**Powered standing, transfer and training robot**

**Who needs it**
- Carers in wards, care homes and private homes, who lift people from bed, chair or toilet by hand.
- Users who can bear some weight on their feet but can't rise alone. They enter from the rear, are belted to a chest support, raised, and driven away or trained standing.

**Product**
- 100 a year; premium, and safety comes before cost.
- Processes and suppliers are open.

**Lifting**
- User up to 120 kg, all of it on the belts.
- Belt points reach down to 1,100 mm above the floor for a sitter, and up to 1,350 mm for a tall user standing.
- At least 160 mm of hand adjustment for stature.
- Full lift within 35 s; 40 transfers on a charge.
- No single failure in the lifting drive may drop the user. Lowering must work with the controls dead.

**Moving**
- Ahead, sideways and turning on the spot, at 0.7 m/s or more.
- Ramps of 1 in 20 with a user.
- A carer can push it when it has no power.

**Size**
- At most 750 mm wide, and 1,100 mm long with the lift raised.
- At most 95 kg.
- At least 40 mm clear of the floor, and 290 mm between the sides for the feet.

**Body supports**
- Knee supports: 1,000 N forward on each; at least 70 mm adjustment in height and 80 mm fore and aft.
- Standing surface: 120 kg.
- Hand grip: 400 N downward.

**Fits and rules**
- Existing slings with 50 mm webbing.
- ISO 10535: stable on a 10° slope with the full load in the worst position; 25 mm between moving parts and hard edges.
- Indoors, wiped daily with disinfectant.

**Design reasoning**

## What 120 kg does behind the wheels

A sitter is out of reach of the base, so the worst load hangs behind the rear axle. I put the axles 700 mm apart. With the arm down and extended, the belts pull up to 198 mm behind the rear one and 867 mm behind the arm's pivot.

- Arm: 1,177 N × 0.867 m = 1,020 N·m. Its own weight adds an estimated 70, so 1,090 N·m.
- Tipping: 82 kg of robot (estimated) × 409 mm balances 169 kg at 198 mm. The margin on the level is real, but a slope of about 4° uses it up.
- Rear wheels: (82 × 291 + 120 × 898) / 700 = 188 kg, or 0.9 kN each.

The 95 kg limit leaves too little for the ballast that a 10° slope would need. The 7 kg battery therefore sits as far forward as it goes. The rear axle must also move back, by up to 1,100 − 989 = 111 mm; stability, rails and the room at bed and chair must then be worked out anew.

## Choosing the base and the lift

| Choice | Alternative | Why it loses |
|---|---|---|
| Four driven Mecanum wheels | Two driven wheels and castors | Can't move straight sideways |
| Leaning boom | Vertical column | The belts stay about 190 mm behind the axle while driving; the boom brings them inside the wheelbase |
| Two push rods | One central rod | One failure leaves nothing to hold the user |
| Dog screw and clamp on the telescope | Clamp alone | Friction alone would carry a person |
| Drive running through the frame into the wheel | Same drive wholly inboard | It is 103 mm long: 2 × (216 − 103) = 226 mm for the feet |

## A boom that either rod can hold

The boom swings from 8° to 62° from upright. The rods act on a 209 mm lever when it is down and 129 mm when it is up. The lowered end governs: 1,090 / 0.209 = 5.2 kN, and each rod is rated at 6 kN. Their screws lock themselves. The stroke used is 165 of 175 mm; at 6 mm/s that takes 28 s.

Each rod has its own pin at either end, screwed and thread-locked into its side of a welded sleeve; a single pin across both rods could drop the user by breaking once. A rod that holds everything bends its pins with 5.2 kN × 13.2 mm / 168 mm³ = 409 MPa, in tempered steel that yields above 700. The sleeves are shared and see 5.2 kN × 33.5 mm / 1,255 mm³ = 139 MPa beside the plates that hold them; a break there frees one rod only.

The current limit stops the rods at 1,520 N·m, which is about 170 kg on the belts. That guards the rods, but leaves no margin to the tipping load until the rear axle moves back. A switch in each rod stops it when it starts to pull, so the support rests on a sitter by little more than its weight.

For stature, a 70 × 30 tube slides 180 mm in an 80 × 40 tube. The worst section is at the collar, where the slot and an index hole weaken it: 600 N·m / 4,030 mm³ = 149 MPa, in S355. The 7 mm dog carries 1.27 kN / 38 mm² = 33 MPa in shear. A cam clamp takes out the play, and an 80 N gas spring bears most of the chest support's weight when both are undone.

## Meeting the sitter's chest

The support (the yoke) latches at three tilts, 19° apart. Set fully forward, it is within 3° of upright when the boom is right down. Its rolled back plate is 5 mm thick because a tilted yoke bends the wings the weak way: 588 N × 198 mm × sin 57° / 746 mm³ = 131 MPa. At 3 mm it would be 364 MPa, past the steel's yield. Bolt-on buckles take the 50 mm webbing.

## Wheels beside the feet

Each corner has a flat 0.5 N·m motor, a 25:1 planetary reducer, a brake and an encoder on one axis. The tail reaches only 48 mm inside the frame's face.

A 1 in 20 ramp needs 99 N for 202 kg, plus 202 N for 1 m/s² and about 60 N of assumed rolling drag: 361 N. Four wheels at 10 N·m give 40 / 0.1015 = 394 N. The brakes hold 4 × 12.5 / 0.1015 = 493 N; a 10° slope asks 344 N. But with the boom down and the slope rising ahead, nearly all the weight is on the rear wheels, whose two brakes hold only 246 N: they must grow when the axle moves.

Two 6004 bearings reach into the hub, so the wheel's centre lies 2 mm from the middle of the inner one.

## Rails that mustn't twist

The wheel load acts 61 mm outside the 4 mm side frame, which makes 55 N·m. A free, bare rail 126 mm high would twist about 6° over its 422 mm. A 15 × 50 duct boxes it and carries the rear leads. A gusset ties both to the rear foot tube.

## Knees, feet and hands

- **Knees:** the arm is 48 × 12 mm. At its widest setting, 1,000 N × 157 mm / 1,152 mm³ = 136 MPa. A ball lock pin sets the reach; ratchet handles clamp height and spread.
- **Feet:** a 4 mm aluminium plate spans 315 mm between tubes: 93 N·m / 1,045 mm³ = 89 MPa, with about 5 mm of sag.
- **Hands:** a 20 × 2 tube. With one leg taking everything at the worst tilt, 400 N × 265 mm / 464 mm³ = 228 MPa.

## Making 100 a year

| Pieces | Material | Process and what it asks |
|---|---|---|
| Frames, webs, yoke plates | S355 | Laser-cut, some bent or rolled; welded in a jig, pin bores reamed afterwards |
| Tubes | S235, S355 | Sawn and drilled, one slotted and one bent; precision tube for the telescope, with room for its seams |
| Motor housings, bearing noses, hubs | 6061-T6 | Turned; all features round or drilled |
| Load pins, wheel shafts | 42CrMo4 | Turned from tempered bar |
| Wheel plates | S355 | Laser-cut; reliefs beside each bent tab |
| Roller tyres | TPU | Moulded over aluminium cores; 4,800 a year |
| Housing, tower cover | ABS V0 | Vacuum-formed, each over a male tool; leaning walls, round edges |
| Head cover, cowl, fenders, hub caps | ABS | Moulded with draft; expected to beat printing and painting, still to be costed |
| Pods, lid, wing covers | PA12 | Laser-sintered and painted; no tools |

Motors, reducers, brakes, servo drives, push rods, battery, bearings, buckles and ratchet handles are bought.

## Power, leads and dead controls

A 24 V, 30 Ah battery feeds four servo drives and both rods. Console and stop leads climb inside the boom, so none hangs where a user grips. The stop button opens both ends of the contactor's coil. A separate button lowers the boom past key, stop and controller; a ring on each rod lowers it by hand. Red handles free the wheel brakes.

## Assembly and service

1. Weld and coat the chassis; add rear wall and footplate.
2. Bolt on the four drives, then the electronics shelf.
3. Pin in the boom, screw in the rods' four pins, then slide the rods on.
4. Fit the housing, slide the battery in at the front, then fit pods and wheels.
5. Pin on the yoke; add its head cover, lid and handle, then the knee unit.

The front panel is held by magnets. Behind it are battery, fuses and the front brake releases.

## Check against the brief

| Target | Verdict |
|---|---|
| 120 kg; no drop after one failure | Met by calculation if one rod or one of its pins fails: 5.2 of 6 kN on the other; proof load to be tested |
| Belt points 1,100 and 1,350 mm | Met: 1,065 mm or lower seated; at least 1,520 mm extended |
| Stature 160 mm; lift 35 s | Met: 180 mm; 28 s |
| 40 transfers | Four strokes each, at 2 × 3 A × 24 V for 28 s, take about 180 of 720 Wh; driving to be tested |
| Lowering with dead controls; pushing without power | Provided; to be tested |
| All directions, 0.7 m/s | Met ahead: 0.8 m/s, with the boom within 30° of upright; sideways and turning to be tested. **Missed** with the boom lower: 0.1 m/s, until the rear axle moves back |
| 1 in 20 ramp | Met by calculation with the boom within 30° of upright: 99 + 60 = 159 of 394 N at steady speed. Starting at 1 m/s² takes 361 N, too close on an assumed drag; to be tested, and the start made gentler if need be. Not with the boom right down and extended, where starting uphill could tip it: the rear axle must move first |
| Width, length | Met: 670 of 750 mm and 989 of 1,100 mm |
| 95 kg | Budget 72 kg, but the parts add up to an estimated 82, which leaves 13 for the link and the other changes; to be weighed |
| Floor clearance, foot space | Met: 45 and 327 mm, where 40 and 290 are asked |
| Knee, foot and hand loads | Met by calculation: 136 and 228 MPa in steel that yields at 355, 89 MPa in aluminium that yields at 240 |
| Knee adjustment | Met: 78 mm in height and 90 fore and aft, for 70 and 80 |
| 50 mm webbing | By the buckles' rating; fit with the slings to be tested |
| 10° stability | **Missed** in the worst pose: about 4° with all weight on the belts; about 10° once a quarter rests on the feet |
| 25 mm at the arm | Met at the tower: 25 mm in front, 26 at the sides. **Missed** at the yoke, whose head cover clears the boom by only 9 mm on each side, and at the lowered rods, whose rings stop 10 mm above the barrels: a bellows must cover each rod, with a seam that opens by hand for its ring. The rods' slots, whose edges clear the barrels by only 2 mm, must make room for it, and need a finger-probe test |
| Disinfectant | To be tested |
| Cost | Not costed |

Three weak spots can't stay. The narrow gap at the yoke moves only while a carer sets the tilt by hand, before the user is strapped in, but a levelling link will move it at every lift; a soft gaiter round boom and link must close it, since a wider cover would only bare the steel cheeks, 37.5 − 35 = 2.5 mm from the boom. Its room over the full swing must be checked. Because of the stability shortfall, the wheels only creep at 0.1 m/s when the boom is more than 30° from upright. And the yoke has no levelling link: it turns forward with the boom, so a tilt that suits the sitter leans the standing user forward, by up to 57° with the boom fully raised. A link from the mast must keep the yoke near upright, and the latch and tilt stops must make way for it; how it follows the telescope, how it keeps 25 mm from boom and tower, and what it weighs, must be worked out.

The model that follows has none of these changes yet, and all hold up its release:

- **Against falls:** rear axle and its brakes, levelling link.
- **Against caught fingers:** yoke gaiter, rod bellows.

design.py (build123d, millimetres) builds the pieces and their assembly, and ends with product, the parts list, where each made piece names the folder of its shop programs. Its other words: bodies: what moves as one, the first standing still; joins: how the copies of a body hold; joints: a tree, each at 0 in the pose drawn; stops: copies that meet at the end of a range; loops: pins that close a linkage; couples: gears, screws, belts and cables; rolls: how it runs on the floor; springs: their two ends; cables: drawn only; order: each copy with the way it comes from, and how far; show: about six seconds of the product at work; along: threaded on before the wire is fixed; carries: the load of its use; yearly: how many are made in a year; spec: the ratings, loads, sizes and flows of such a product; drives: what moves each axis; tools: tool points with their payload. Part 1 of 4:

FILE: design.py
"""Powered standing, transfer and training robot on four Mecanum wheels.

x runs rearward from the front axle, -y is the robot's left side.
"""
import math
from functools import cache

from build123d import *


# ---- Layout
WHEEL_D = 203
AXLE_Z = WHEEL_D / 2
WHEELBASE = 700
FRAME_Y = 216  # outer face of the side frames, on which the drives seat
MAST_X = 60
PIVOT_X, PIVOT_Z = 31, 684  # boom pivot
PIVOT_N, PIVOT_S = 35, 4  # it lies that far in front of the boom's axis, and along it, which keeps the lowered yoke near the rear axle
LEAN = 27  # boom from upright
BOOM_RANGE = (-19, 35)
BOOM_L = 765  # along the boom to the yoke's tilt pin, telescope drawn out
TELESCOPE = 180
LUG_N, LUG_S = 52, 198  # actuator pin: behind the boom's axis, and along it
RAM_X, RAM_Y, RAM_Z = 195, 56, 300  # actuators' lower pin
KNEE_Y, KNEE_Z = 147, 578  # each shell from the middle; height of the knee arm
PAYLOAD = 120

# ---- Screws: pitch, clearance hole and head diameter by standard
PITCH = {3: 0.5, 4: 0.7, 5: 0.8, 6: 1, 8: 1.25, 10: 1.5, 12: 1.75}
CLEAR = {3: 3.4, 4: 4.5, 5: 5.5, 6: 6.6, 8: 9}
CAP_HEAD = {3: 5.5, 4: 7, 5: 8.5, 6: 10}
BUTTON_HEAD = {3: 5.7, 4: 7.6, 5: 9.5, 6: 10.5, 8: 14}
NUT_SIZES = {5: (8, 4.7, 6.2), 8: (13, 6.8, 9.2), 10: (16, 8.4, 11.4), 12: (18, 10.8, 14.4)}  # flats, hexagon, with insert
TAPPER, TAPPER_CLEAR = (3.5, 2.8, 6.6), 3.9  # thread-forming screw for plastics: size, pilot hole, head
RIVET_NUT_D, RIVET_NUT_SINK, RIVET_NUT_THREAD = 6, 7, (-10.5, -6)  # M4 in the 2 mm walls, set flush

# ---- Mecanum wheel; z runs outward from the side frame
ROLLERS = 12
ROLLER_R, ROLLER_END_R, ROLLER_L = 14, 10.3, 73
ROLLER_ORBIT = AXLE_Z - ROLLER_R
CORE_D, CORE_BORE, CORE_L, JOURNAL_D = 14, 10, 73.2, 7.96  # the core turns on a sleeve that the axle bolt clamps between the tabs
ROLLER_BUSH = (8, CORE_BORE, 9.5, 15)  # bore, outside, length, flange; one in each end, so that the sleeve is loaded close to its tabs
TAB_SPAN, TAB_W, TAB_HOLE = 76, 14, 5.2  # between the two tabs of one roller
TAB_ROOT, RELIEF_R, TOOTH_BACK = 22, 6, 65  # a tab widens to its bend, over a round relief; slope of its back
PLATE_T, PLATE_R, PLATE_BORE = 3, 64, 84
WHEEL_IN, WHEEL_GAP = 22, 72  # inner plate's back; between the plates
WHEEL_MID = WHEEL_IN + PLATE_T + WHEEL_GAP / 2
WHEEL_OUT = 2 * WHEEL_MID - WHEEL_IN
HUB_PCD, CAP_PCD = 95, 144
CAP_D, CAP_FACE_D, CAP_DISH_D, CAP_H, CAP_LIP, CAP_WALL = 190, 168, 134, 19, 1.5, 2.5

# ---- Wheel drive, the same at all four corners
DRIVE_D, DRIVE_PCD, TIE_PCD = 76, 90, 68
STATOR_D, STATOR_Z, STACK_L, MAGNET_BORE = 60, 3, 10, 33
BRAKE_Z, BRAKE_L, BRAKE_PCD = -10, 25, 40
RELEASE_Z, RELEASE_W, RELEASE_R, RELEASE_SWING = 9, 8, 36, 20  # the brake's release lever: from its flange, square, reach, degrees
RELEASE_WAYS = {1: 210, -1: 330}  # middle of its swing round the tail, by the wheel's hand
ENCODER_GAP, ENCODER_D, BOARD_T = 5, 48, 1.6
LEAD_R, TAIL_PCD = 26, 66  # motor lead's hole in the end shield; tail cap's screws
RATIO = 25
KEY_W, KEY_L, KEY_Z, KEY_DEPTH = 6, 20, 85, 3.5
SHAFT_END, FLANGE_Z, FLANGE_END, FLANGE_PCD, END_WASHER = 105, (93, 99), 105.5, 45, (28, 8.4, 4)
# Turned pieces as (diameter, z) from end to end: outside, and bore
MOTOR_HOUSING = ([(75, -4), (75.9, -3.5), (75.9, 0), (103, 0), (104, 0.5), (104, 7.5), (103, 8), (76, 8), (76, 47.5), (75, 48)],
                 [(61, -4), (60.05, -3.5), (60.05, 13), (58, 13), (58, 19), (16.8, 19), (16, 19.4), (16, 24), (14, 24), (14, 26), (60.05, 26), (60.05, 47.5), (61, 48)])
END_SHIELD = ([(74, -10), (75, -9.5), (75, -4), (60, -4), (60, -3), (59, -2.5)], [(11, -10), (11, -7.7), (13, -7.7), (13, -2.9), (13.8, -2.5)])
TAIL_SEAT, MOTOR_SEAT, WHEEL_SEAT = 6.005, 8.005, 20.01  # ground to k5 for the bearings 686, 688 and 6004
ROTOR_SHAFT = ([(5.2, -34.5), (TAIL_SEAT, -34.1), (TAIL_SEAT, -2.5), (MOTOR_SEAT, -2.5), (MOTOR_SEAT, 1), (32, 1), (32.97, 1.5), (32.97, 15), (36, 15), (36, 17), (10.4, 17), (10.4, 19),
                (MOTOR_SEAT, 19), (MOTOR_SEAT, 24.1), (7.2, 24.5), (TAIL_SEAT, 24.5), (TAIL_SEAT, 35.6), (5.2, 36)], [])
ROTOR_FLATS, ROTOR_FLAT = ((-34.5, -9.5), (27, 36)), 2.5  # for the brake's hub and the sun gear; from the axis
BEARING_NOSE = ([(75, 53), (76, 53.5), (76, 59.5), (75, 60), (54, 60), (54, 91.5), (53, 92)],
                [(47, 53), (46.05, 53.5), (46.05, 55.5), (43, 55.5), (42, 56), (42, 69), (37, 69), (37, 72), (42, 72), (42, 84), (43, 84.5), (47, 84.5), (47, 91.2), (47.6, 92)])
WHEEL_SHAFT = ([(13, 42), (13.97, 42.5), (13.97, 54), (26, 54), (26, 57), (WHEEL_SEAT, 57), (WHEEL_SEAT, SHAFT_END - 0.5), (19, SHAFT_END)], [])
STUB_FLAT, CARRIER_FLAT, STUB_END = 5.47, 5.515, 53.5
SHAFT_SPACER = ([(25.4, 69), (26, 69.3), (26, 71.7), (25.4, 72)], [(20.7, 69), (20.1, 69.3), (20.1, 71.7), (20.7, 72)])
HUB_FLANGE = ([(27, 84), (30, 85.2), (30, FLANGE_Z[0]), (57, FLANGE_Z[0]), (58, FLANGE_Z[0] + 0.5), (58, FLANGE_Z[1]), (29.98, FLANGE_Z[1]), (29.98, FLANGE_END - 0.5), (29, FLANGE_END)],
              [(20.7, 84), (20.03, 84.3), (20.03, FLANGE_END - 0.3), (20.7, FLANGE_END)])  # its neck runs under the lips of the seal 30 x 47 x 7
HUB = ([(83, 22), (83.8, 22.4), (83.8, 25), (104, 25), (104, 97), (83.8, 97), (83.8, 99.6), (83, 100), (70, 100), (70, SHAFT_END - 0.5), (69, SHAFT_END)],
       [(81, 22), (80, 22.5), (80, FLANGE_Z[0]), (60, FLANGE_Z[0]), (60, FLANGE_Z[1]), (31, FLANGE_Z[1]), (30.02, FLANGE_Z[1] + 0.5), (30.02, SHAFT_END - 0.5), (31, SHAFT_END)])
HUB_WAIST = [(86, 42), (86, 80)]

# ---- Chassis
FRAME_T, FRAME_Z, FRAME_FRONT, FRAME_REAR = 4, 50, -108, 765
FRAME_IN = FRAME_Y - FRAME_T
RAIL_X, RAIL_LOW, RAIL_TOP = 280, 72, 198
SLOT_X, SLOT_Z, SLOT_PITCH, SLOTS, SLOT_L, SLOT_W, SLOT_ANGLE = 342, 121, 23, 8, 46, 8, 58
RAIL_HOLES, RAIL_HOLE_D = [(312, 112), (420, 174)], 5
DUCT, DUCT_X = (15, 50, 1.5, 3), (240, 745)  # tubes are (width, height, wall, corner radius); the cable duct boxes the rail to behind the drive
CROSS, CROSS_X = (30, 50, 2, 4), (-93, 261)
MAST, MAST_TOP = (50, 90, 3, 6), 595  # also the spine's section
DECK_Z = FRAME_Z + CROSS[1]
FOOT, FOOT_X = (25, 25, 2, 4), (310, 625)
GUSSET_X, GUSSET_Y = FOOT_X[1] + FOOT[0] / 2, (110, 169)  # it ties rail and duct to the rear foot tube; inner end of its foot and of its upright
FORK_T, FORK_R, FORK_NOSE, FORK_W, FORK_LOW, PIVOT_D = 6, 17, 15.5, 40, 510, 20
WEB_T, WEB_Y, WEB_REAR = 5, 17.5, 289
SOCKET, SOCKET_X, LOCK_X, LOCK_D, LOCK_SEAT = (35, 35, 2, 4), (200, 325), 312, 8, 4  # ball lock pin 8 x 40 on a welded washer; below its knob
TIE_Z, WALL_X, WALL_T = 218, 276, 1.5  # tie bar and rear wall
WALL_SCREWS = [(y, z) for z in (85, TIE_Z) for y in (-150, 150)]
WALL_KINK, WALL_STEP, WALL_TOP = 240, 28, 412
SWITCH_AT, CHARGE_AT, LOWERING_AT = (-140, 340), (140, 340), (-175, 340)  # on the rear wall
COWL_SCREWS = [(0, 495), (0, 530)]
POST_AT, POST_L = [(-83, 102), (202, 176)], (10, 7.4)  # the housing's screws, and the posts behind them
PANEL_SCREWS = [(120, 66), (222, 238)]  # side panels'
POD_SCREWS, POD_POSTS = ((582, 92), (715, 180)), (10.8, 28.6)  # from outside, from inside
FOOTPLATE_X, FOOTPLATE_T, FOOTPLATE_Y, MAT_T = (282, 637), 4, 196, 2
FOOTPLATE_SCREWS = [(x, y) for x in FOOT_X for y in (-150, 150)]
PIN_SLEEVE = ([(23, -43.3), (23.9, -42.8), (23.9, 42.8), (23, 43.3)],
              [(13, -43.3), (12, -42.8), (12, -15), (8.4, -15), (8.4, -12), (8, -12), (8, 12), (8.4, 12), (8.4, 15), (12, 15), (12, 42.8), (13, 43.3)])  # M8 in the middle, for a pin from each side
NOSE_POST, COVER_POST, POD_POST, POD_STAY = (([(12, 0), (12, long - 0.3), (11.4, long)], []) for long in POST_L + POD_POSTS)
BUMPER_POST = ([(14, 0), (14, 40.5), (13, 41)], [])
FRAME_WINDOWS = [(-96, -54, 118, 178), (60, 110, 62, 104), (130, 236, 62, 104), (216, 256, 116, 192)]

# ---- Battery bay and electrics
BATTERY, BATTERY_X, BATTERY_PLUG = (145, 260, 150), -48, (12, 100, 110)  # as far forward as it goes, as counterweight; plug: depth, y, z
TRAY_T, TRAY_W, TRAY_PLAY, SHELF_T, SHELF_W = 2, 320, 1, 2, 140
PAD_T, PAD_GAP = 12, 8  # foam, squeezed to the gap over the battery
STOP_X, STOP_SCREWS = -BATTERY[0] / 2 - TRAY_PLAY, [(-40, -10), (40, -10)]  # the battery stop, on the tray's front flange
SHELF_Z = DECK_Z + TRAY_T + BATTERY[2] + PAD_GAP  # underside
SHELF_SCREWS = [(x, y) for x in (-12, 48) for y in (-149, 149)]
MAIN_BOARD, MAIN_Y, MAIN_HOLES, STANDOFF_L = (130, 140), -58, (120, 130), 8
MAIN_PLUGS = {"supply": (14, 62), "contactor": (-10, 63), "charger": (-24, 63), "right actuator": (57, 30), "left actuator": (57, -18), "right bus": (44, 63), "left bus": (44, -63),
              "console": (18, -63), "stop": (-6, -63), "lamp": (-24, -63), "camera": (-59, 14)}
CONTACTOR_Y, FUSES_Y, EAR_SPAN, FUSE_PITCH, FUSE_ROWS = 48, 104, 90, 15, 26
SERVO, SERVO_X, SERVO_Z, SERVO_EARS, EAR_T = (96, 56, 26), 140, (140, 206), 110, 2.6

# ---- Boom; z runs along it, x is its back. Both tubes are precision tube, EN 10305-5, with their seams toward -y
LOWER, LOWER_Z = (40, 80, 3, 12), (-25, 402)
UPPER, UPPER_Z = (30, 70, 3, 10), (210, BOOM_L + 36)
STOP_S, STOP_Y, STOP_SLOT = 372, -11, 7
GROMMET_S, GROMMET_Y, GROMMET_D = (0, BOOM_L - 24), 15, 16  # two in the back of each tube
GAS_S, GAS_PIN, GAS_TUBE, GAS_ROD, GAS_L = (-15, 417), 6, 15, 6, 232  # the gas spring that bears the yoke: its pins; from the upper one to its tube's end
INDEX_S, INDEX_Y, INDEX_PITCH, INDEX_HOLE, INDEX_PLAY, INDEX_PAD = 330, 7, 30, 7.6, 0.3, (20, 315, 384, 10)  # pad: half width, from, to, thickness
INDEX_MARKS, MARK_D = 3, 3  # when the dog faces a hole, the third one up is at the collar's edge; sight holes carry the row on
INDEX_SCREW = ([(3.5, -20), (7, -18), (7, -14), (8.2, -14), (10, -13.1), (10, 0), (22, 0), (24, 1), (24, 9), (22, 10)], [])  # M10 with a coned dog point
INDEX_RELIEF, INDEX_KNURL = [(7.7, -3), (7.7, 0)], [(24, 1), (24, 9)]
SLEEVE_LOW, SLEEVE_PLAY, SLEEVE_LEAD, GUIDE_PLAY, SEAM_W = 358, 0.4, 0.6, 0.25, 5  # play in the lower tube, and round the coated upper one; room for the seam
LUG_T = 5
COLLAR_Z, COLLAR_WALL, COLLAR_PLAY, COLLAR_SCREW_S = (388, 420), 6, 1, 395
EAR_X, EAR_Y, SLIT, STUD_Y, STUD_S = 19, 62, 3, -53.5, 408
CAM_R, CAM_THROW, LEVER_H, BARREL_D, LEVER_SLOT_Y = 8, 1, 20, 10, 7
CAM_X = -EAR_X - CAM_R - CAM_THROW
PIVOT_SLEEVE = ([(29, -43), (30, -42.5), (30, 42.5), (29, 43)], [(25, -43), (23, -42), (23, 42), (25, 43)])
PIVOT_PIN = ([(27, -57), (28, -56.5), (28, -51), (19.97, -51), (19.97, 49.8), (18.5, 50.6), (12, 50.6), (12, 70), (10, 71)], [])
RAM_PIN = ([(6.4, 2), (8, 2.8), (8, 15), (11.4, 15), (11.97, 15.5), (11.97, 68.3), (11.4, 68.8), (10, 68.8), (10, 84.1), (8.2, 85)], [])  # from the middle outward; each actuator has its own two
TILT_BOSS = ([(21, 26), (21.9, 26.5), (21.9, 35.5), (21, 36)], [(14, 26), (14, 35.3), (15.4, 36)])
TILT_PIN = ([(19, -47.5), (20, -47), (20, -42.5), (11.97, -42.5), (11.97, 41.5), (11.4, 42), (10, 42), (10, 56.6), (8.2, 57.5)], [])
PIVOT_FLATS, TILT_FLATS = 24, 17  # for a spanner on the heads
BARREL = ([(9.3, 0), (9.94, 0.3), (9.94, LEVER_H - 0.3), (9.3, LEVER_H)], [])
RAM_IN, RAM_EYE, RAM_ROD, RAM_TUBE, RAM_MOTOR, RAM_GEAR = 395, 12.2, 25, 38, 46, 45  # pin to pin drawn in
RAM_STROKE = 175  # its limit switches trip 4 to 6 mm past the ends of the boom's range
RAM_RING = (29, 40, 18)  # the rod's lowering ring: across, long, below the eye

# ---- Yoke, about its tilt pin
CHEEK_Y, CHEEK_T = 37.5, 5
TILT_RANGE, STOP_D, STOP_ARM = (-38, 0), 12, 26
# The tilt latch, by distances from the tilt pin: a sprung pin on the yoke drops into one of three holes in a sector on the boom's end
CAP_T, SECTOR_R, SECTOR_T, SECTOR_END, SECTOR_STEPS, SECTOR_HOLE = 5, 57, 20, -50, (0, -19, -38), 10.2
LATCH_PLATE, LATCH_PLATE_R, LATCH_D, LATCH_TRAVEL = (32, 5), 62, 18, 11
LATCH_TIP, LATCH_SHOULDER, LATCH_SEAT, LATCH_TOP, KNOB_D = 47, 72, 93.6, 98, 20
LATCH_GUIDE = ([(LATCH_D - 1, SECTOR_R + 0.5), (LATCH_D, SECTOR_R + 1), (LATCH_D, LATCH_TOP - 0.5), (LATCH_D - 1, LATCH_TOP)], [])
LATCH_PIN = ([(8, LATCH_TIP), (9.9, LATCH_TIP + 1.5), (9.9, LATCH_SHOULDER), (6, LATCH_SHOULDER), (6, LATCH_TOP), (5, LATCH_TOP), (5, LATCH_TOP + 6.5), (4, LATCH_TOP + 7)], [])
LATCH_SPRING = dict(wire=0.7, outer=8, active_coils=8, free_length=30, fitted_length=round(LATCH_SEAT - LATCH_SHOULDER, 1))
PLUG_AT, PLUG_D = (66, 15), 12  # an M12 plug in each cheek parts the boom's leads from the yoke's
WING_R, WING_CX, WING_T, CUSHION_T = 314, 410, 5, 6  # rolled back plate: radius of its front, centre
WING_ROWS = [(0, -80, 99, 30), (8, -80, 99, 30), (16, -79, 100, 31), (24, -68, 102, 34), (32, -51, 101, 31), (40, -30, 99, 24), (47.5, -6, 96, 15)]  # angle, bottom, top, cover's depth
BUCKLE_ANGLE, BUCKLE_Z, BUCKLE_SPAN, BUCKLE_SEAT = 35, 45, 28, 12
WING_SCREWS, WING_FLOOR = [(35, 91), (36.5, -1)], 2  # angle and height; the floor of their wells
WING_CHORD = 24  # from the root of a wing to its tip, against y
RING_ANGLE, RING_Z, RING_TILT, RING_R, RING_WIRE, RING_LEG = 39.5, -40, 27, 13, 4, 28
HANDLE_D, HANDLE_WALL, HANDLE_R = 20, 2, 36
ROOT_X, ROOT_Y, ROOT_Z, ROOT_T, ROOT_PCD, ROOT_ANGLE = 54, 85, -32, 6, 30, 70
ROOT_WELD = 2  # the tube ends that far inside its flange and is welded there, clear of the screws' heads
HANDLE_HALF = [(ROOT_X, ROOT_Y + ROOT_WELD, ROOT_Z), (ROOT_X, 131, ROOT_Z), (-113, 131, ROOT_Z), (-159, 80, 125)]
BOSS_L = ROOT_Y - CHEEK_Y - CHEEK_T
HANDLE_BOSS = ([(30, 0), (30, 23.5), (40, 23.5), (40, BOSS_L - 0.5), (39, BOSS_L)], [(20, 0), (20, BOSS_L)])
CHEEK_LOW, BRIDGE_Z, BRIDGE_T, BRIDGE_X, BRIDGE_SCREWS = -58, 60, 4, (50, 90), [(76, -29), (76, 29)]
HEAD_NOSE, HEAD_Y, HEAD_SEAM, HEAD_TOP, HEAD_LOW, HEAD_STEP, COVER_T = -129, 84, 91, 100, -64, 31, 2.5
CHANNEL_Y, NECK_Y, NECK_FRONT, NECK_LOW = 44, 61, -64, -46
CHANNEL_END, HEAD_SCREW_Y, DRAINS, UNDERSIDE = -26, 72, [(-78, -60), (-78, 60)], (69, 41)  # underside: height at the nose and at the step
SLAB_SCREWS = [(9, -73), (9, 73)]  # from under the slab into the lid
CONSOLE_X, CONSOLE_Y, CONSOLE_Z, CONSOLE, CONSOLE_SLOPE, CONSOLE_T = -85, 24, 108, (74, 62), 12, 1.5
STICK_AT, BUTTONS_AT = (-16, 0), [(16, -13), (16, 13)]  # raise and lower
ESTOP_X, ESTOP_Z, KNOB_X, KNOB_Z, WELL_D = -8, 89, 46, 84, 46  # stop button and latch knob, each in a well of the lid

# ---- Knee unit
STEM, STEM_X, STEM_TRAVEL, STEM_PITCH = (30, 30, 2, 4), 215, (-45, 45), 15
STEM_WELD = 3  # room for the stem's fillet weld between arm and socket, at the last hole
ARM_X, ARM_T, ARM_H, ARM_Y, ARM_SET, ARM_ANGLE = 414, 12, 48, 195, 41, 38
KNEE_SPREAD, KNEE_LIFT, STUD_SLOT, STUD_L, WASHER_T = 25, (-30, 48), 8.5, 30, 4
BAR, BAR_Z, NUT_SLOT = (55, 210, 14), 431, (13.3, 9.5)
GUIDE_T, GUIDE_LIP, GUIDE_GAP = 2, 4, 0.4  # between arm and bar, with lips for each, so that the shell can't swivel
BAR_SCREWS = [(x, y) for x in (-16, 16) for y in (14, BAR[1] - 14)]
SHELL_T, SHELL_FLAT, SHELL_R, SHELL_ANGLE, SHELL_WING = 3, 25, 55, 72, (60, 114)  # wing's length below, above
BLOCK, BLOCK_AT, BLOCK_SPAN, LINER_T = (34, 46, 12), (36, 53), 22, 8
HOOK_GAP, HOOK_ROOT, HOOK_SCREW_X = 4.5, 1, 9  # the knee strap's end ring slips under the block's front half
SHELL_PLUG_AT, SHELL_PLUG = (66, 157), (6, 11)  # hole, head

# ---- Covers
BODY_FRONT, BODY_HALF, BODY_CORNER, DRAFT, BODY_WALL = -148, 231, (34, 28), 2, 3
TAPER, BOND = 0.7, 0.1  # lean of the covers' walls, and their glue line
ROOF_Z, ROOF_SLOPE, ROOF_HALF, ROOF_REAR = 381, 10.5, 197, 290  # height over the front axle
CHEEK_LINE = [(128, 30), (313, 356), (299, 410), (ROOF_REAR, 424), (ROOF_REAR, 470)]
WELL_X, WELL_Y, ARCH_W = 20, 78, 80  # openings for the tower and the drives
PANEL_Z, PANEL_HALF, PANEL_T, PANEL_EDGE = (28, 282), (199, 192), 10, 5  # up the front wall
PANEL_POCKET = (310, 116, 98, 6)
# The front panel is the hatch to battery, fuses, plugs and the front brakes' levers; magnets hold it, on two dowels
HATCH_Z, HATCH_MARGIN, MAGNET, DOWEL = (36, 272), 17, (8, 3), (4, 12)
PANEL_MAGNETS, PANEL_DOWELS = [(s * x, y) for x, y in ((189, 60), (184, 250)) for s in (-1, 1)], [(-187, 155), (187, 155)]
EYE_Z, EYE, EYE_BOX = 193, (132, 46, 11), (108, 34)
BUMPER_Z, BUMPER_H, BUMPER_T, RUBBER_T, BUMPER_SCREW_Y, BUMPER_SCREW_Z = 45, 30, 5, 5, (-185, -62, 62, 185), 61
STRIP_SCREW = 26  # along each leg of the bumper
FENDER_Z, FENDER_R, FENDER_Y, FENDER_LOW = 108, (115, 110), (223, 326), 131
POD_X, POD_Y, POD_Z, POD_BOSS = (557, 579, 819, 826), 192.5, (72.5, 228), (626, 786, 165, 214)  # boss: front, rear, inner face, top
TOWER_X, TOWER_Z, TOWER_LEAN, TOWER_CROWN, TOWER_HALF, TOWER_TOP, TOWER_REAR = -43, 420, 9.8, 307, (93, 87), 709, 296
TOWER_WALL, TOWER_EDGE, LAMP_HOLE = 3, 7, 95  # the glass lies on the formed wall, not in it
FLARE = {0: [(-30, 14.5), (1.4, 13.6), (3, 12.1), (15.8, -9)], TOWER_WALL: [(-30, 11.5), (0.3, 10.5), (12.8, -10)]}  # the tower's foot, outside and inside: height, spread
COWL_FRONT, COWL_PLAY, COWL_RIBS, RIB = 138, 1.3, (650, 668, 686), (3, 1)  # rib: wide, high
TOWER_MOUTH = [(24, 66, 20), (103, 66, 10), (119, 80, 9), (180, 80, 9)]  # no hard edge comes within 25 of the boom, EN ISO 10535
GUARD, GUARD_T = [(46, 42, 8), (136, 42, 3), (136, 78, 3), (32, 78, 5), (20, 30)], 2  # the soft lip that closes it
COWL_SILL = 634  # top of the cowl between the actuators
GLASS_T, RING_V, RING_D, LAMP_BOARD, LAMP_SPAN, LAMP_Z, LAMP_PLUG = 2, 85, (84, 68), (92, 116), 104, -17, 18
VENTS = [(82, 610), (77, 589), (71, 568)]


# ---- Helpers
def sin(a):
    return math.sin(math.radians(a))


def cos(a):
    return math.cos(math.radians(a))


def tan(a):
    return math.tan(math.radians(a))


LOW = (Align.CENTER, Align.CENTER, Align.MIN)
HIGH = (Align.CENTER, Align.CENTER, Align.MAX)
UP, DOWN, REAR, FORE, LEFT, RIGHT = (0, 0, 1), (0, 0, -1), (1, 0, 0), (-1, 0, 0), (0, -1, 0), (0, 1, 0)
SIDES = (-1, 1)


def circle_of(pcd, count, start=0):
    return [(pcd / 2 * cos(start + 360 * k / count), pcd / 2 * sin(start + 360 * k / count)) for k in range(count)]


def outline(corners):
    """A face from corners (x, y), or (x, y, radius) where it is rounded."""
    face = Face(Wire.make_polygon([c[:2] for c in corners]))
    face = face if face.normal_at().Z > 0 else Face(Wire.make_polygon([c[:2] for c in corners[::-1]]))
    for c in corners:
        if len(c) > 2:
            face = face.fillet_2d(c[2], [face.vertices().sort_by_distance(c[:2])[0]])
    return face


def mirrored(half):
    """Those corners, and the same on the other side of the x axis."""
    return half + [(x, -y, *r) for x, y, *r in half[::-1]]


def half_section(outside, bore):
    inside = bore or [(0, outside[0][1]), (0, outside[-1][1])]
    return Plane.XZ * outline([(d / 2, z) for d, z in outside + inside[::-1]])


def hole(at, along, d, depth, **more):
    """more: tap (a thread of diameter d), blind, sink (countersink's diameter), ream."""
    return dict(at=tuple(at), along=tuple(along), d=d, depth=depth, **more)


def drills(holes):
    """What those holes take away. A blind thread's core hole runs three pitches further."""
    cutters = []
    for h in holes:
        r, deep = h["d"] / 2, h["depth"]
        line = [(0, -1), (h["sink"] / 2, -1), (h["sink"] / 2, 0), (r, h["sink"] / 2 - r)] if h.get("sink") else [(0, -1), (r, -1)]
        line.append((r, deep))
        if h.get("blind") and h.get("tap"):
            r, deep = r - PITCH[h["d"]] / 2, deep + 3 * PITCH[h["d"]]
            line += [(r, h["depth"]), (r, deep)]
        line.append((0, deep + 0.6 * r * bool(h.get("blind"))))
        cutters.append(Plane(h["at"], z_dir=h["along"]).location * Solid.revolve(Plane.XZ * outline(line), 360, Axis.Z))
    return cutters


def tube_section(width, height, wall, r):
    with BuildSketch() as section:
        RectangleRounded(width, height, r)
        RectangleRounded(width - 2 * wall, height - 2 * wall, r - wall, mode=Mode.SUBTRACT)
    return section.sketch


def k_factor(radius, t):
    return 0.38 if radius <= t else 0.43 if radius <= 3 * t else 0.5


def allowance(angle, radius, t):
    return math.radians(abs(angle)) * (radius + k_factor(radius, t) * t)


def bends_after(flats, angles, radius, t, start=0):
    """Bend lines (x, angle, radius), each after a flat of the given length."""
    lines = []
    for flat, angle in zip(flats, angles):
        lines.append((start + flat + allowance(angle, radius, t) / 2, angle, radius))
        start += flat + allowance(angle, radius, t)
    return lines, start


def both_ways(bends):
    return bends + [(-x, angle, radius) for x, angle, radius in bends]


def after_bend(x, angle, radius, t):
    """The axis of that bend, and where it takes the flat that lies beyond it."""
    way, long = math.copysign(1, x), allowance(angle, radius, t)
    axis = Axis((x - way * long / 2, 0, t + radius if angle > 0 else -radius), (0, -way * math.copysign(1, angle), 0))
    return axis, Pos(axis.position) * Location((0, 0, 0), axis.direction, abs(angle)) * Pos(-axis.position) * Pos(-way * long, 0, 0)


def folded(flat, t, bends):
    """Sheet of thickness t, folded along lines x = constant; what lies at x = 0 stays flat."""
    def between(a, b):
        return (Compound(flat.faces()) & outline([(a, -999), (b, -999), (b, 999), (a, 999)])).faces()

    zones = [(x - allowance(a, r, t) / 2, x + allowance(a, r, t) / 2) for x, a, r in sorted(bends)]
    edges = [-999, *(x for zone in zones for x in zone), 999]
    parts = []
    for a, b in zip(edges[::2], edges[1::2]):
        passed = sorted((bend for bend in bends if 0 < bend[0] < a or b < bend[0] < 0), key=lambda bend: abs(bend[0]))
        place = Location()
        for bend in passed:
            axis, move = after_bend(*bend, t)
            if bend is passed[-1]:
                for face in between(axis.position.X, 2 * bend[0] - axis.position.X):
                    box = face.bounding_box()
                    edge = Plane.YZ.offset(axis.position.X) * outline([(box.min.Y, 0), (box.max.Y, 0), (box.max.Y, t), (box.min.Y, t)])
                    parts.append(place * Solid.revolve(edge, abs(bend[1]), axis))
            place = place * move
        parts += [place * Solid.extrude(face, (0, 0, t)) for face in between(a, b)]
    return parts


def across(x, y, z, way=-1):
    """A place whose z axis points to one side, with y up."""
    return Plane((x, y, z), x_dir=(-way, 0, 0), z_dir=(0, way, 0)).location


def facing(x, y, z, way=1):
    """A place whose z axis points rearward (or forward), with y up."""
    return Plane((x, y, z), x_dir=(0, way, 0), z_dir=(way, 0, 0)).location


def within(planes, inset=0):
    """The solid that lies behind all those planes, each moved in by inset."""
    solid = Solid.make_box(3000, 3000, 3000, Plane((-1500, -1500, -1500)))
    for plane in planes:
        solid = solid.split(plane.offset(-inset), keep=Keep.BOTTOM)
    return solid


def drafted(origin, normal, pull, angle=TAPER):
    """A plane that leans from that normal toward pull."""
    return Plane(origin, z_dir=Vector(normal).normalized() + Vector(pull) * tan(angle))


def cone(d, length, z=0, angle=1):
    """d across at z, and narrower along its length; a negative length points down."""
    return Solid.make_cone(d / 2, d / 2 - abs(length) * tan(angle), abs(length), Plane((0, 0, z), z_dir=(0, 0, length)))


FLIP = Rot(0, 180, 0)
BOOM = Location((PIVOT_X, 0, PIVOT_Z), (0, LEAN, 0)) * Pos(PIVOT_N, 0, -PIVOT_S)
TIP = BOOM * Pos(0, 0, BOOM_L)
YOKE = Pos(TIP.position)
LUG_AT = (BOOM * Pos(LUG_N, 0, LUG_S)).position
RAM_OUT = math.hypot(LUG_AT.X - RAM_X, LUG_AT.Z - RAM_Z) - RAM_IN
RAM_TILT = math.degrees(math.atan2(LUG_AT.X - RAM_X, LUG_AT.Z - RAM_Z))
FRONT = Plane((BODY_FRONT, 0, FRAME_Z), x_dir=(0, -1, 0), z_dir=(-1, 0, tan(DRAFT)))
FLANK = {s: Plane((0, s * BODY_HALF, FRAME_Z), x_dir=(-s, 0, 0), z_dir=(0, s, tan(DRAFT))) for s in SIDES}
TRIM = {s: Plane((0, s * BODY_HALF, FRAME_Z), x_dir=(-s, 0, 0), z_dir=(0, s, -tan(DRAFT))) for s in SIDES}  # parallel to the other flank
SEAM = drafted((0, 0, HEAD_SEAM), UP, FORE)
ROOF = Plane((0, 0, ROOF_Z), x_dir=(1, 0, tan(ROOF_SLOPE)), z_dir=(-tan(ROOF_SLOPE), 0, 1))
FACE = Plane((TOWER_X, 0, TOWER_Z), x_dir=(0, -1, 0), z_dir=(-1, 0, tan(TOWER_LEAN)))
DESK = Plane((CONSOLE_X, CONSOLE_Y, CONSOLE_Z), x_dir=(1, 0, -tan(CONSOLE_SLOPE)), z_dir=(tan(CONSOLE_SLOPE), 0, 1))


# ---- Mecanum wheel
TAB_CORNER = TAB_SPAN / 2 * math.sqrt(2) - WHEEL_GAP / 2
TAB_BENDS, TAB_START = bends_after([TAB_CORNER - PLATE_T * tan(22.5)], [45], PLATE_T, PLATE_T)
TAB_EYE = TAB_START + WHEEL_GAP / 2 * math.sqrt(2) - TAB_SPAN / 2 - PLATE_T * tan(22.5)
TAB_FOOT, TAB_HIGH = TAB_START - allowance(45, PLATE_T, PLATE_T), ROLLER_ORBIT + TAB_W / 2
TAB_LOW = TAB_HIGH - TAB_ROOT
PLATE_HOLES = [hole((x, y, PLATE_T), DOWN, 3, PLATE_T, tap=True) for x, y in circle_of(CAP_PCD, 2, 90)]


def reliefs(hand):
    return [Rot(0, 0, hand * 360 * k / ROLLERS) * Pos(hand * TAB_FOOT, TAB_LOW - RELIEF_R) for k in range(ROLLERS)]


def tab_flat(hand):
    x, y, _ = reliefs(1)[1].position  # its back runs into the relief of the tab behind it
    back_x, back_y = x + RELIEF_R * sin(TOOTH_BACK), y - RELIEF_R * cos(TOOTH_BACK)
    long, rise, eye = TAB_EYE - TAB_START, ROLLER_ORBIT - TAB_LOW, TAB_W / 2
    taper = math.degrees(math.atan2(rise, long) - math.asin(eye / math.hypot(long, rise)))
    corners = [(x, y - RELIEF_R), (back_x, back_y), (back_x + (TAB_HIGH - back_y) / tan(TOOTH_BACK), TAB_HIGH, 5), (TAB_EYE, TAB_HIGH),
               (TAB_EYE + eye * sin(taper), ROLLER_ORBIT - eye * cos(taper)), (TAB_START, TAB_LOW), (TAB_FOOT, TAB_LOW), (TAB_FOOT, TAB_LOW - 2 * RELIEF_R)]
    with BuildSketch() as tab:
        add(outline([(hand * along, *rest) for along, *rest in corners]))
        with Locations((hand * TAB_EYE, ROLLER_ORBIT)):
            Circle(eye)
            Circle(TAB_HOLE / 2, mode=Mode.SUBTRACT)
        with Locations(*reliefs(hand)[:2]):
            Circle(RELIEF_R, mode=Mode.SUBTRACT)
    return tab.sketch


def disc_flat(hand):
    with BuildSketch() as disc:
        Circle(PLATE_R)
        Circle(PLATE_BORE / 2, mode=Mode.SUBTRACT)
        with Locations(*circle_of(HUB_PCD, 4)):
            Circle(CLEAR[5] / 2, mode=Mode.SUBTRACT)
        with Locations(*reliefs(hand)):
            Circle(RELIEF_R, mode=Mode.SUBTRACT)
    return disc.sketch


def wheel_plate(hand):
    tab = folded(tab_flat(hand), PLATE_T, [(hand * x, a, r) for x, a, r in TAB_BENDS])
    with BuildPart() as plate:
        extrude(disc_flat(hand), PLATE_T)
        with PolarLocations(0, ROLLERS):
            add(tab)
        add(drills(PLATE_HOLES), mode=Mode.SUBTRACT)
    return plate.part


def make_wheel_plate_a():
    return wheel_plate(1)


def make_wheel_plate_b():
    return wheel_plate(-1)


def make_roller_tyre():
    with BuildPart() as tyre:
        with BuildSketch(Plane.XZ):
            with BuildLine():
                ThreePointArc((ROLLER_END_R, -ROLLER_L / 2), (ROLLER_R, 0), (ROLLER_END_R, ROLLER_L / 2))
                Polyline((ROLLER_END_R, ROLLER_L / 2), (CORE_D / 2, ROLLER_L / 2), (CORE_D / 2, -ROLLER_L / 2), (ROLLER_END_R, -ROLLER_L / 2))
            make_face()
        revolve(axis=Axis.Z)
    return tyre.part


def make_roller_core():
    with BuildPart() as core:
        Cylinder(CORE_D / 2, CORE_L)
        Hole(CORE_BORE / 2)
    return core.part


def make_roller_sleeve():
    return ring(JOURNAL_D, TAB_HOLE, TAB_SPAN, -TAB_SPAN / 2)


HUB_HOLES = ([hole((x, y, WHEEL_MID + s * WHEEL_GAP / 2), (0, 0, -s), 5, 11, tap=True, blind=True) for s in SIDES for x, y in circle_of(HUB_PCD, 4)]
             + [hole((x, y, SHAFT_END), DOWN, CLEAR[6], SHAFT_END - FLANGE_Z[1]) for x, y in circle_of(FLANGE_PCD, 4, 45)])
HUB_FLANGE_HOLES = [hole((x, y, FLANGE_Z[1]), DOWN, 6, FLANGE_Z[1] - FLANGE_Z[0], tap=True) for x, y in circle_of(FLANGE_PCD, 4, 45)]
KEY_TOP = 10 + KEY_W - KEY_DEPTH + 0.3


def make_hub():
    (d, low), (_, top) = HUB_WAIST
    with BuildPart() as hub:
        revolve(half_section(*HUB), Axis.Z)
        add(ring(2 * d, d, top - low, low), mode=Mode.SUBTRACT)
        add(drills(HUB_HOLES), mode=Mode.SUBTRACT)
    return hub.part


def make_hub_flange():
    with BuildPart() as flange:
        revolve(half_section(*HUB_FLANGE), Axis.Z)
        with Locations((KEY_TOP / 2, 0, KEY_Z + KEY_L / 2)):
            Box(KEY_TOP, KEY_W, 2 * KEY_L, mode=Mode.SUBTRACT)  # keyway, DIN 6885
        add(drills(HUB_FLANGE_HOLES), mode=Mode.SUBTRACT)
    return flange.part


def make_hub_cap():
    rim, face, dish, w = CAP_D / 2, CAP_FACE_D / 2, CAP_DISH_D / 2, CAP_WALL
    with BuildPart() as cap:
        revolve(Plane.XZ * outline([(0, CAP_H - 2), (dish - 1, CAP_H - 2), (dish, CAP_H), (face, CAP_H, 2), (rim - 0.1, 4, 2), (rim, CAP_LIP), (rim - w, CAP_LIP), (rim - w - 0.1, 3),
                                    (face - 1, CAP_H - w), (dish + 1.5, CAP_H - w), (dish + 0.5, CAP_H - 2 - w), (0, CAP_H - 2 - w)]), Axis.Z)
        with Locations(*[at for s in SIDES for at in circle_of(CAP_PCD + 8, 2, s * 360 / ROLLERS)]):
            add(cone(2.6, 1 - CAP_H, CAP_H - 1, 0.8))  # feet on the wheel plate, between its reliefs
        with PolarLocations(CAP_PCD / 2, 2, 90):
            add(cone(7.8, 2.2 - CAP_H, CAP_H - 2.2))
        add(drills([hole((x, y, CAP_H), DOWN, CLEAR[3], CAP_H + 1, sink=6.8) for x, y in circle_of(CAP_PCD, 2, 90)]), mode=Mode.SUBTRACT)
    return cap.part


# ---- Wheel drive
MOTOR_HOUSING_HOLES = ([hole((x, y, 0), UP, 5, 8, tap=True) for x, y in circle_of(DRIVE_PCD, 4, 45)]
                       + [hole((x, y, z), way, 4, deep, tap=True, blind=True) for z, way, deep in ((-4, UP, 12), (48, DOWN, 10)) for x, y in circle_of(TIE_PCD, 4, 45)])
END_SHIELD_HOLES = ([hole((x, y, BRAKE_Z), UP, CLEAR[4], 6.1) for x, y in circle_of(TIE_PCD, 4, 45)] + [hole((0, LEAD_R, BRAKE_Z), UP, 5.5, 7.5)]
                    + [hole((x, y, BRAKE_Z), UP, 3, 7.5, tap=True) for x, y in circle_of(BRAKE_PCD, 3, 30)]
                    + [hole((x, y, BRAKE_Z), UP, 3, 6.1, tap=True) for x, y in circle_of(TAIL_PCD, 2)])
BEARING_NOSE_HOLES = [hole((x, y, 53), UP, CLEAR[4], 7.1) for x, y in circle_of(TIE_PCD, 4, 45)]
WHEEL_SHAFT_HOLES = [hole((0, 0, SHAFT_END), DOWN, 8, 18, tap=True, blind=True)]
ENCODER_Z = BRAKE_Z - BRAKE_L - ENCODER_GAP - BOARD_T


def turned(profile, holes=()):
    with BuildPart() as piece:
        revolve(half_section(*profile), Axis.Z)
        if holes:
            add(drills(holes), mode=Mode.SUBTRACT)
    return piece.part


def make_motor_housing():
    return turned(MOTOR_HOUSING, MOTOR_HOUSING_HOLES)


def make_end_shield():
    return turned(END_SHIELD, END_SHIELD_HOLES)


def make_bearing_nose():
    return turned(BEARING_NOSE, BEARING_NOSE_HOLES)


def make_shaft_spacer():
    return turned(SHAFT_SPACER)


def make_rotor_shaft():
    with BuildPart() as shaft:
        revolve(half_section(*ROTOR_SHAFT), Axis.Z)
        for low, high in ROTOR_FLATS:
            with Locations((ROTOR_FLAT + 1, 0, low)):
                Box(2, 6, high - low, align=LOW, mode=Mode.SUBTRACT)
    return shaft.part


def make_wheel_shaft():
    with BuildPart() as shaft:
        add(turned(WHEEL_SHAFT, WHEEL_SHAFT_HOLES))
        with Locations(*[(s * (STUB_FLAT + 2), 0, STUB_END) for s in SIDES]):
            Box(4, 14, 14, align=HIGH, mode=Mode.SUBTRACT)  # two flats for the planet carrier
        with BuildSketch(Plane.YZ.offset(10 - KEY_DEPTH)):
            with Locations((0, KEY_Z + KEY_L)):
                SlotOverall(2 * KEY_L, KEY_W, rotation=90)
        extrude(amount=5, mode=Mode.SUBTRACT)  # keyway, DIN 6885
    return shaft.part


def make_tail_cap():
    deep = BRAKE_Z - ENCODER_Z + 6
    with BuildPart() as cap:
        Cylinder(28.5, deep, align=HIGH)
        chamfer(cap.edges().group_by(Axis.Z)[0], 1)
        with BuildSketch():
            SlotCenterToCenter(TAIL_PCD, 8.6)
        extrude(amount=-3)
        Cylinder(26.5, deep - 2, align=HIGH, mode=Mode.SUBTRACT)
        with Locations((0, 27, 0)):
            Box(12, 8, deep - 2, align=HIGH, mode=Mode.SUBTRACT)  # the leads leave here
        for angle in RELEASE_WAYS.values():
            with PolarLocations(27, 1, angle):
                Box(10, 20, RELEASE_Z + RELEASE_W + 1, align=HIGH, mode=Mode.SUBTRACT)  # for the brake's lever, on either side
        with Locations(*circle_of(TAIL_PCD, 2)):
            Hole(CLEAR[3] / 2)
    return cap.part


def make_encoder_board():
    with BuildPart() as board:
        Cylinder(ENCODER_D / 2, BOARD_T, align=LOW)
        with Locations(*circle_of(BRAKE_PCD, 3, 30)):
            Hole(1.6)
    return board.part


def ring(outside, bore, length, z=0):
    with BuildPart() as piece:
        with Locations((0, 0, z)):
            Cylinder(outside / 2, length, align=LOW)
        if bore:
            Hole(bore / 2)
    return piece.part


def flatted_bore(d, flat, sides):
    with BuildSketch() as bore:
        Circle(d / 2)
        with Locations(*[(s * (flat + d / 2), 0) for s in sides]):
            Rectangle(d, d, mode=Mode.SUBTRACT)
    return bore.sketch


def make_stator():
    with BuildPart() as stack:
        add(ring(STATOR_D, 43, STACK_L))
        with PolarLocations(21.5, 18):
            Box(2.4, 1.2, STACK_L, align=LOW, mode=Mode.SUBTRACT)
    return stack.part


def make_windings():
    with BuildPart() as windings:
        add([ring(56.4, 45.6, 4.5, z) for z in (-4.5, STACK_L)])
        with Locations((0, 0, -4.5), (0, 0, STACK_L + 4.5)):
            with PolarLocations(25.5, 18):
                Box(8, 0.9, 6, mode=Mode.SUBTRACT)
    return windings.part


def make_magnet_ring():
    return ring(41.8, MAGNET_BORE, STACK_L + 4, -2)


def make_brake_body():
    """Steel friction flange, armature and magnet; z runs from the face that it bolts to, x along the lever's slot."""
    slot = [(Rot(0, 0, s * RELEASE_SWING / 2) * Pos(x, s * RELEASE_W / 2)).position for s, x in ((-1, 0), (-1, 30), (1, 30), (1, 0))]
    with BuildPart() as body:
        add([ring(46, 11.5, 1), ring(45, 11.5, 2.5, 5.05), ring(46, 11.5, BRAKE_L - 7.6, 7.6)])
        with Locations(*circle_of(BRAKE_PCD, 3, 60)):
            Cylinder(2.5, 8, align=LOW)
            Hole(1.6)
        add(ring(30.1, 0, RELEASE_W + 0.1, RELEASE_Z - 0.05), mode=Mode.SUBTRACT)
        extrude(Pos(0, 0, RELEASE_Z - 0.05) * outline([(p.X, p.Y) for p in slot]), RELEASE_W + 0.1, mode=Mode.SUBTRACT)
    return body.part


BRAKE_LEVER_HOLES = [hole((RELEASE_R, 0, RELEASE_Z + RELEASE_W / 2), FORE, 5, 10, tap=True)]


def make_brake_lever():
    """Its ramps, which lift the armature and stay past their crests, are not drawn"""
    with BuildPart() as lever:
        with BuildSketch(Plane.XY.offset(RELEASE_Z)):
            Circle(15)
            Rectangle(RELEASE_R, RELEASE_W, align=(Align.MIN, Align.CENTER))
            Circle(5.75, mode=Mode.SUBTRACT)
        extrude(amount=RELEASE_W)
        add(drills(BRAKE_LEVER_HOLES), mode=Mode.SUBTRACT)
    return lever.part


def make_brake_handle():
    return turned(([(5, -8), (5, 0), (7, 0), (7, 26), (12, 32), (12, 42), (9, 44)], []))


def make_brake_disc():
    with BuildPart() as disc:
        add([ring(33, 0, 3.95, 1.05), ring(10.5, 0, 7.95, 1.05)])
        extrude(Rot(0, 0, 180) * flatted_bore(6.03, ROTOR_FLAT + 0.01, [1]), 9, mode=Mode.SUBTRACT)
    return disc.part


def make_reducer_case():
    with BuildPart() as case:
        revolve(half_section([(59, 27), (60, 27.5), (60, 48), (DRIVE_D, 48), (DRIVE_D, 53), (46, 53), (46, 54.5), (45, 55)], [(16.1, 27), (16.1, 38.5), (38.1, 38.5), (38.1, 53.5), (30, 53.5), (30, 55)]), Axis.Z)
        with Locations(*circle_of(TIE_PCD, 4, 45)):
            Hole(CLEAR[4] / 2)
    return case.part


def make_reducer_sun():
    with BuildPart() as sun:
        add(ring(16, 0, 11.5, 27))
        extrude(Pos(0, 0, 27) * flatted_bore(6.03, ROTOR_FLAT + 0.01, [1]), 9.1, mode=Mode.SUBTRACT)
    return sun.part


def make_reducer_carrier():
    with BuildPart() as carrier:
        add(ring(38, 0, 14.8, 38.6))
        extrude(Pos(0, 0, 41) * flatted_bore(14, CARRIER_FLAT, SIDES), 13, mode=Mode.SUBTRACT)
    return carrier.part


def make_key():
    with BuildPart() as key:
        with BuildSketch():
            SlotOverall(KEY_L, KEY_W)
        extrude(amount=KEY_W)
        chamfer(key.faces().sort_by(Axis.Z)[0].edges() + key.faces().sort_by(Axis.Z)[-1].edges(), 0.3)
    return key.part


def bearing_outer(inner, outside, width):
    face = outside - 0.6 * (outside - inner) / 2
    return turned(([(outside, 0), (outside, width)], [(face, 0), (face, 0.3), (inner + 0.1, 0.3), (inner + 0.1, width - 0.3), (face, width - 0.3), (face, width)]))


def make_shaft_seal():
    """z runs inward from its air side."""
    return turned(([(46, 0), (47, 0.7), (47, 6.3), (46, 7)], [(33, 0), (30, 0.3), (30, 0.7), (33, 2), (30, 5), (33, 6.6), (35, 6), (34, 2), (42, 2), (42, 7)]))


# ---- Chassis
def tube(section, low, high, holes=()):
    with BuildPart() as piece:
        extrude(Pos(0, 0, low) * tube_section(*section), high - low)
        if holes:
            add(drills(holes), mode=Mode.SUBTRACT)
    return piece.part


def plate(flat, t, holes=()):
    with BuildPart() as piece:
        extrude(flat, t, dir=UP)
        if holes:
            add(drills(holes), mode=Mode.SUBTRACT)
    return piece.part


def bent(flat, t, bends, holes=()):
    with BuildPart() as piece:
        add(folded(flat, t, bends))
        if holes:
            add(drills(holes), mode=Mode.SUBTRACT)
    return piece.part


def pierced(corners, holes=(), slots=(), windows=()):
    """A flat with round holes (x, y, d), slots (x, y, length between centres, width, angle) and windows."""
    with BuildSketch() as flat:
        add(outline(corners))
        for x, y, d in holes:
            with Locations((x, y)):
                Circle(d / 2, mode=Mode.SUBTRACT)
        for x, y, long, wide, angle in slots:
            with Locations((x, y)):
                SlotCenterToCenter(long, wide, rotation=angle, mode=Mode.SUBTRACT)
        for window in windows:
            add(outline(window), mode=Mode.SUBTRACT)
    return flat.sketch


def oblong(x0, x1, y0, y1, r):
    return [(x0, y0, r), (x1, y0, r), (x1, y1, r), (x0, y1, r)]


SERVO_SCREWS = [(SERVO_X + s * SERVO_EARS / 2, z) for z in SERVO_Z for s in SIDES]
SIDE_FRAME_HOLES = [hole((x, z, FRAME_T), DOWN, d, FRAME_T, tap=True) for d, screws in ((3, SERVO_SCREWS), (4, PANEL_SCREWS)) for x, z in screws]


def side_frame_flat():
    # The rear lobe starts at the foot tube, so that the gusset is welded to it over its whole height
    corners = [(FRAME_FRONT, FRAME_Z, 3), (-62, FRAME_Z, 10), (-45, 46, 10), (45, 46, 10), (62, FRAME_Z, 10), (RAIL_X - 2, FRAME_Z, 3), (RAIL_X - 2, RAIL_LOW, 3), (GUSSET_X, RAIL_LOW, 3), (GUSSET_X, 46, 3),
               (745, 46, 10), (FRAME_REAR, 78, 10), (FRAME_REAR, RAIL_TOP, 10), (RAIL_X - 2, RAIL_TOP, 3), (RAIL_X - 2, 236, 3), (266, 248, 5), (70, 248, 10), (46, 219, 20),
               (-14, 219, 10), (-38, 195, 20), (FRAME_FRONT, 195, 20)]
    holes = [(axle + x, AXLE_Z + z, d) for axle in (0, WHEELBASE) for x, z, d in [(0, 0, DRIVE_D + 0.2), *((x, z, CLEAR[5]) for x, z in circle_of(DRIVE_PCD, 4, 45))]]
    holes += [(x, z, RAIL_HOLE_D) for x, z in RAIL_HOLES]
    return pierced(corners, holes, [(SLOT_X + k * SLOT_PITCH, SLOT_Z, SLOT_L - SLOT_W, SLOT_W, SLOT_ANGLE) for k in range(SLOTS)], [oblong(*window, 10) for window in FRAME_WINDOWS])

def make_side_frame():
    return plate(side_frame_flat(), FRAME_T, SIDE_FRAME_HOLES)


def frame_gusset_flat():
    """x runs outward from the robot's middle, y up."""
    (toe, back), low, duct, under = GUSSET_Y, RAIL_LOW - FOOT[1], FRAME_IN - DUCT[0], RAIL_TOP - DUCT[1]
    return pierced([(toe, low), (FRAME_IN, low), (FRAME_IN, under), (duct, under), (duct, RAIL_TOP - 3), (duct - 12, RAIL_TOP - 3, 3), (back, under, 20), (back, RAIL_LOW - 0.5, 1), (toe + 10, RAIL_LOW - 0.5, 3)])


def make_frame_gusset():
    return plate(frame_gusset_flat(), FRAME_T)


CROSS_HOLES = [hole((CROSS[0] / 2, WALL_SCREWS[0][1] - FRAME_Z - CROSS[1] / 2, y), (-1, 0, 0), RIVET_NUT_D, 3, sink=RIVET_NUT_SINK) for y, _ in WALL_SCREWS[:2]]
FOOT_HOLES = [hole((0, FOOT[1] / 2, y), (0, -1, 0), RIVET_NUT_D, 3, sink=RIVET_NUT_SINK) for _, y in FOOTPLATE_SCREWS[:2]]
SOCKET_HOLES = [hole((0, SOCKET[1] / 2, LOCK_X), (0, -1, 0), LOCK_D + 0.1, SOCKET[1] + 1)]
SPINE_X = (CROSS_X[0] + CROSS[0] / 2, CROSS_X[1] - CROSS[0] / 2)


def make_cable_duct():
    return tube(DUCT, *DUCT_X)


def make_cross_tube():
    return tube(CROSS, -FRAME_IN, FRAME_IN, CROSS_HOLES)


def make_foot_tube():
    return tube(FOOT, -FRAME_Y, FRAME_Y, FOOT_HOLES)


def make_spine():
    return tube(MAST, *SPINE_X)


def make_mast():
    return tube(MAST, DECK_Z, MAST_TOP)


def make_knee_socket():
    return tube(SOCKET, *SOCKET_X, SOCKET_HOLES)


FORK_HOLES = [hole((0, 0, FORK_T), DOWN, PIVOT_D, FORK_T, ream=True)]


def fork_plate_flat():
    """About the pivot; it is cranked forward from the mast."""
    front, rear, low, top = MAST_X - FORK_W / 2 - PIVOT_X, MAST_X + FORK_W / 2 - PIVOT_X, FORK_LOW - PIVOT_Z, MAST_TOP - PIVOT_Z
    return pierced([(front, low, 4), (rear, low, 4), (rear, top + 15, 40), (FORK_R, FORK_R, FORK_R), (-FORK_NOSE, FORK_R, FORK_NOSE - 1), (-FORK_NOSE, -22, 30), (front, top - 5, 40)])


def make_fork_plate():
    return plate(fork_plate_flat(), FORK_T, FORK_HOLES)


def tower_web_flat():
    front, top = MAST_X + MAST[0] / 2, KNEE_Z + 10
    corners = [(front, DECK_Z), (236, DECK_Z), (236, 445, 20), (WEB_REAR, 480, 5), (WEB_REAR, top, 3), (front, top)]
    windows = [[(front + 22, DECK_Z + 25, 12), (175, DECK_Z + 25, 12), (175, 262, 12), (front + 22, 262, 12)], [(front + 22, 335, 12), (208, 335, 12), (208, 460, 12), (258, 495, 10), (258, 540, 10), (front + 22, 540, 12)]]
    return pierced(corners, [(RAM_X, RAM_Z, 24.2)], windows=windows)


def make_tower_web():
    return plate(tower_web_flat(), WEB_T)


def make_pin_sleeve():
    return turned(PIN_SLEEVE)


TIE_HOLES = [hole((y, 0, FRAME_T), DOWN, 4, FRAME_T, tap=True) for y, _ in WALL_SCREWS[2:]]
COWL_TAB_HOLES = [hole((y, z, FRAME_T), DOWN, 4, FRAME_T, tap=True) for y, z in COWL_SCREWS]
NOSE_POST_HOLES, COVER_POST_HOLES, POD_POST_HOLES = ([hole((0, 0, long), DOWN, 4, long, tap=True)] for long in (*POST_L, POD_POSTS[0]))
POD_STAY_HOLES = [hole((0, 0, POD_POSTS[1]), DOWN, 4, 10, tap=True, blind=True)]
BUMPER_POST_HOLES = [hole((0, 0, 41), DOWN, 4, 8, tap=True, blind=True)]


def tie_bar_flat():
    return pierced(oblong(-FRAME_IN, FRAME_IN, -12, 12, 1))


def make_tie_bar():
    return plate(tie_bar_flat(), FRAME_T, TIE_HOLES)


def cowl_tab_flat():
    return pierced(oblong(-28, 28, 484, 542, 3))


def make_cowl_tab():
    return plate(cowl_tab_flat(), FRAME_T, COWL_TAB_HOLES)


def make_nose_post():
    return turned(NOSE_POST, NOSE_POST_HOLES)


def make_cover_post():
    return turned(COVER_POST, COVER_POST_HOLES)


def make_pod_post():
    return turned(POD_POST, POD_POST_HOLES)


def make_pod_stay():
    return turned(POD_STAY, POD_STAY_HOLES)


def make_bumper_post():
    return turned(BUMPER_POST, BUMPER_POST_HOLES)


LIP_BENDS, TRAY_LIP = bends_after([BATTERY[0] / 2 + TRAY_PLAY - TRAY_T], [90], TRAY_T, TRAY_T)
FLANGE_BENDS, TRAY_FLANGE = bends_after([-STOP_X - 2 * TRAY_T], [-90], TRAY_T, TRAY_T)
TRAY_BENDS = LIP_BENDS + both_ways(FLANGE_BENDS)[1:]  # up behind the battery, down in front of it
TRAY_HOLES = [hole((x, y, TRAY_T), DOWN, RIVET_NUT_D, TRAY_T + 0.5, sink=RIVET_NUT_SINK) for x, y in SHELF_SCREWS]
TRAY_HOLES += [hole((STOP_X, y, z), REAR, RIVET_NUT_D, TRAY_T + 0.5, sink=RIVET_NUT_SINK) for y, z in STOP_SCREWS]


def battery_tray_flat():
    return pierced(oblong(-TRAY_FLANGE - 16, TRAY_LIP + 13, -TRAY_W / 2, TRAY_W / 2, 3))


def make_battery_tray():
    return bent(battery_tray_flat(), TRAY_T, TRAY_BENDS, TRAY_HOLES)


def battery_stop_flat():
    return pierced(oblong(-55, 55, -17, 25, 4), [(y, z, CLEAR[4]) for y, z in STOP_SCREWS])


def make_battery_stop():
    return plate(battery_stop_flat(), TRAY_T)


SHELF_BENDS, SHELF_FOOT = bends_after([BATTERY[1] / 2 + 1, BATTERY[2] + PAD_GAP - 3 * SHELF_T], [-90, 90], SHELF_T, SHELF_T)
MAIN_SCREWS = [(x * MAIN_HOLES[0] / 2, MAIN_Y + y * MAIN_HOLES[1] / 2) for x in SIDES for y in SIDES]
EAR_SCREWS = [(s * EAR_SPAN / 2, y) for y in (CONTACTOR_Y, FUSES_Y) for s in SIDES]
SHELF_HOLES = [hole((y, -x, SHELF_T), DOWN, 4.2, SHELF_T) for x, y in MAIN_SCREWS] + [hole((y, -x, SHELF_T), DOWN, 5.4, SHELF_T) for x, y in EAR_SCREWS]


def shelf_flat():
    """x runs across the robot, y forward."""
    foot = BATTERY[1] / 2 + 1 + 3 * SHELF_T
    holes = [(math.copysign(SHELF_FOOT + abs(y) - foot, y), -x, CLEAR[4] + 0.5) for x, y in SHELF_SCREWS]
    return pierced(oblong(-SHELF_FOOT - 21, SHELF_FOOT + 21, -SHELF_W / 2, SHELF_W / 2, 4), holes)


def make_shelf():
    return bent(shelf_flat(), SHELF_T, both_ways(SHELF_BENDS), SHELF_HOLES)


def battery_pad_flat():
    return pierced(oblong(-30, 30, -100, 100, 5))


def make_battery_pad():
    return plate(battery_pad_flat(), PAD_T)


FOOTPLATE_HOLES = [hole((x, y, FOOTPLATE_T), DOWN, CLEAR[4], FOOTPLATE_T, sink=9) for x, y in FOOTPLATE_SCREWS]
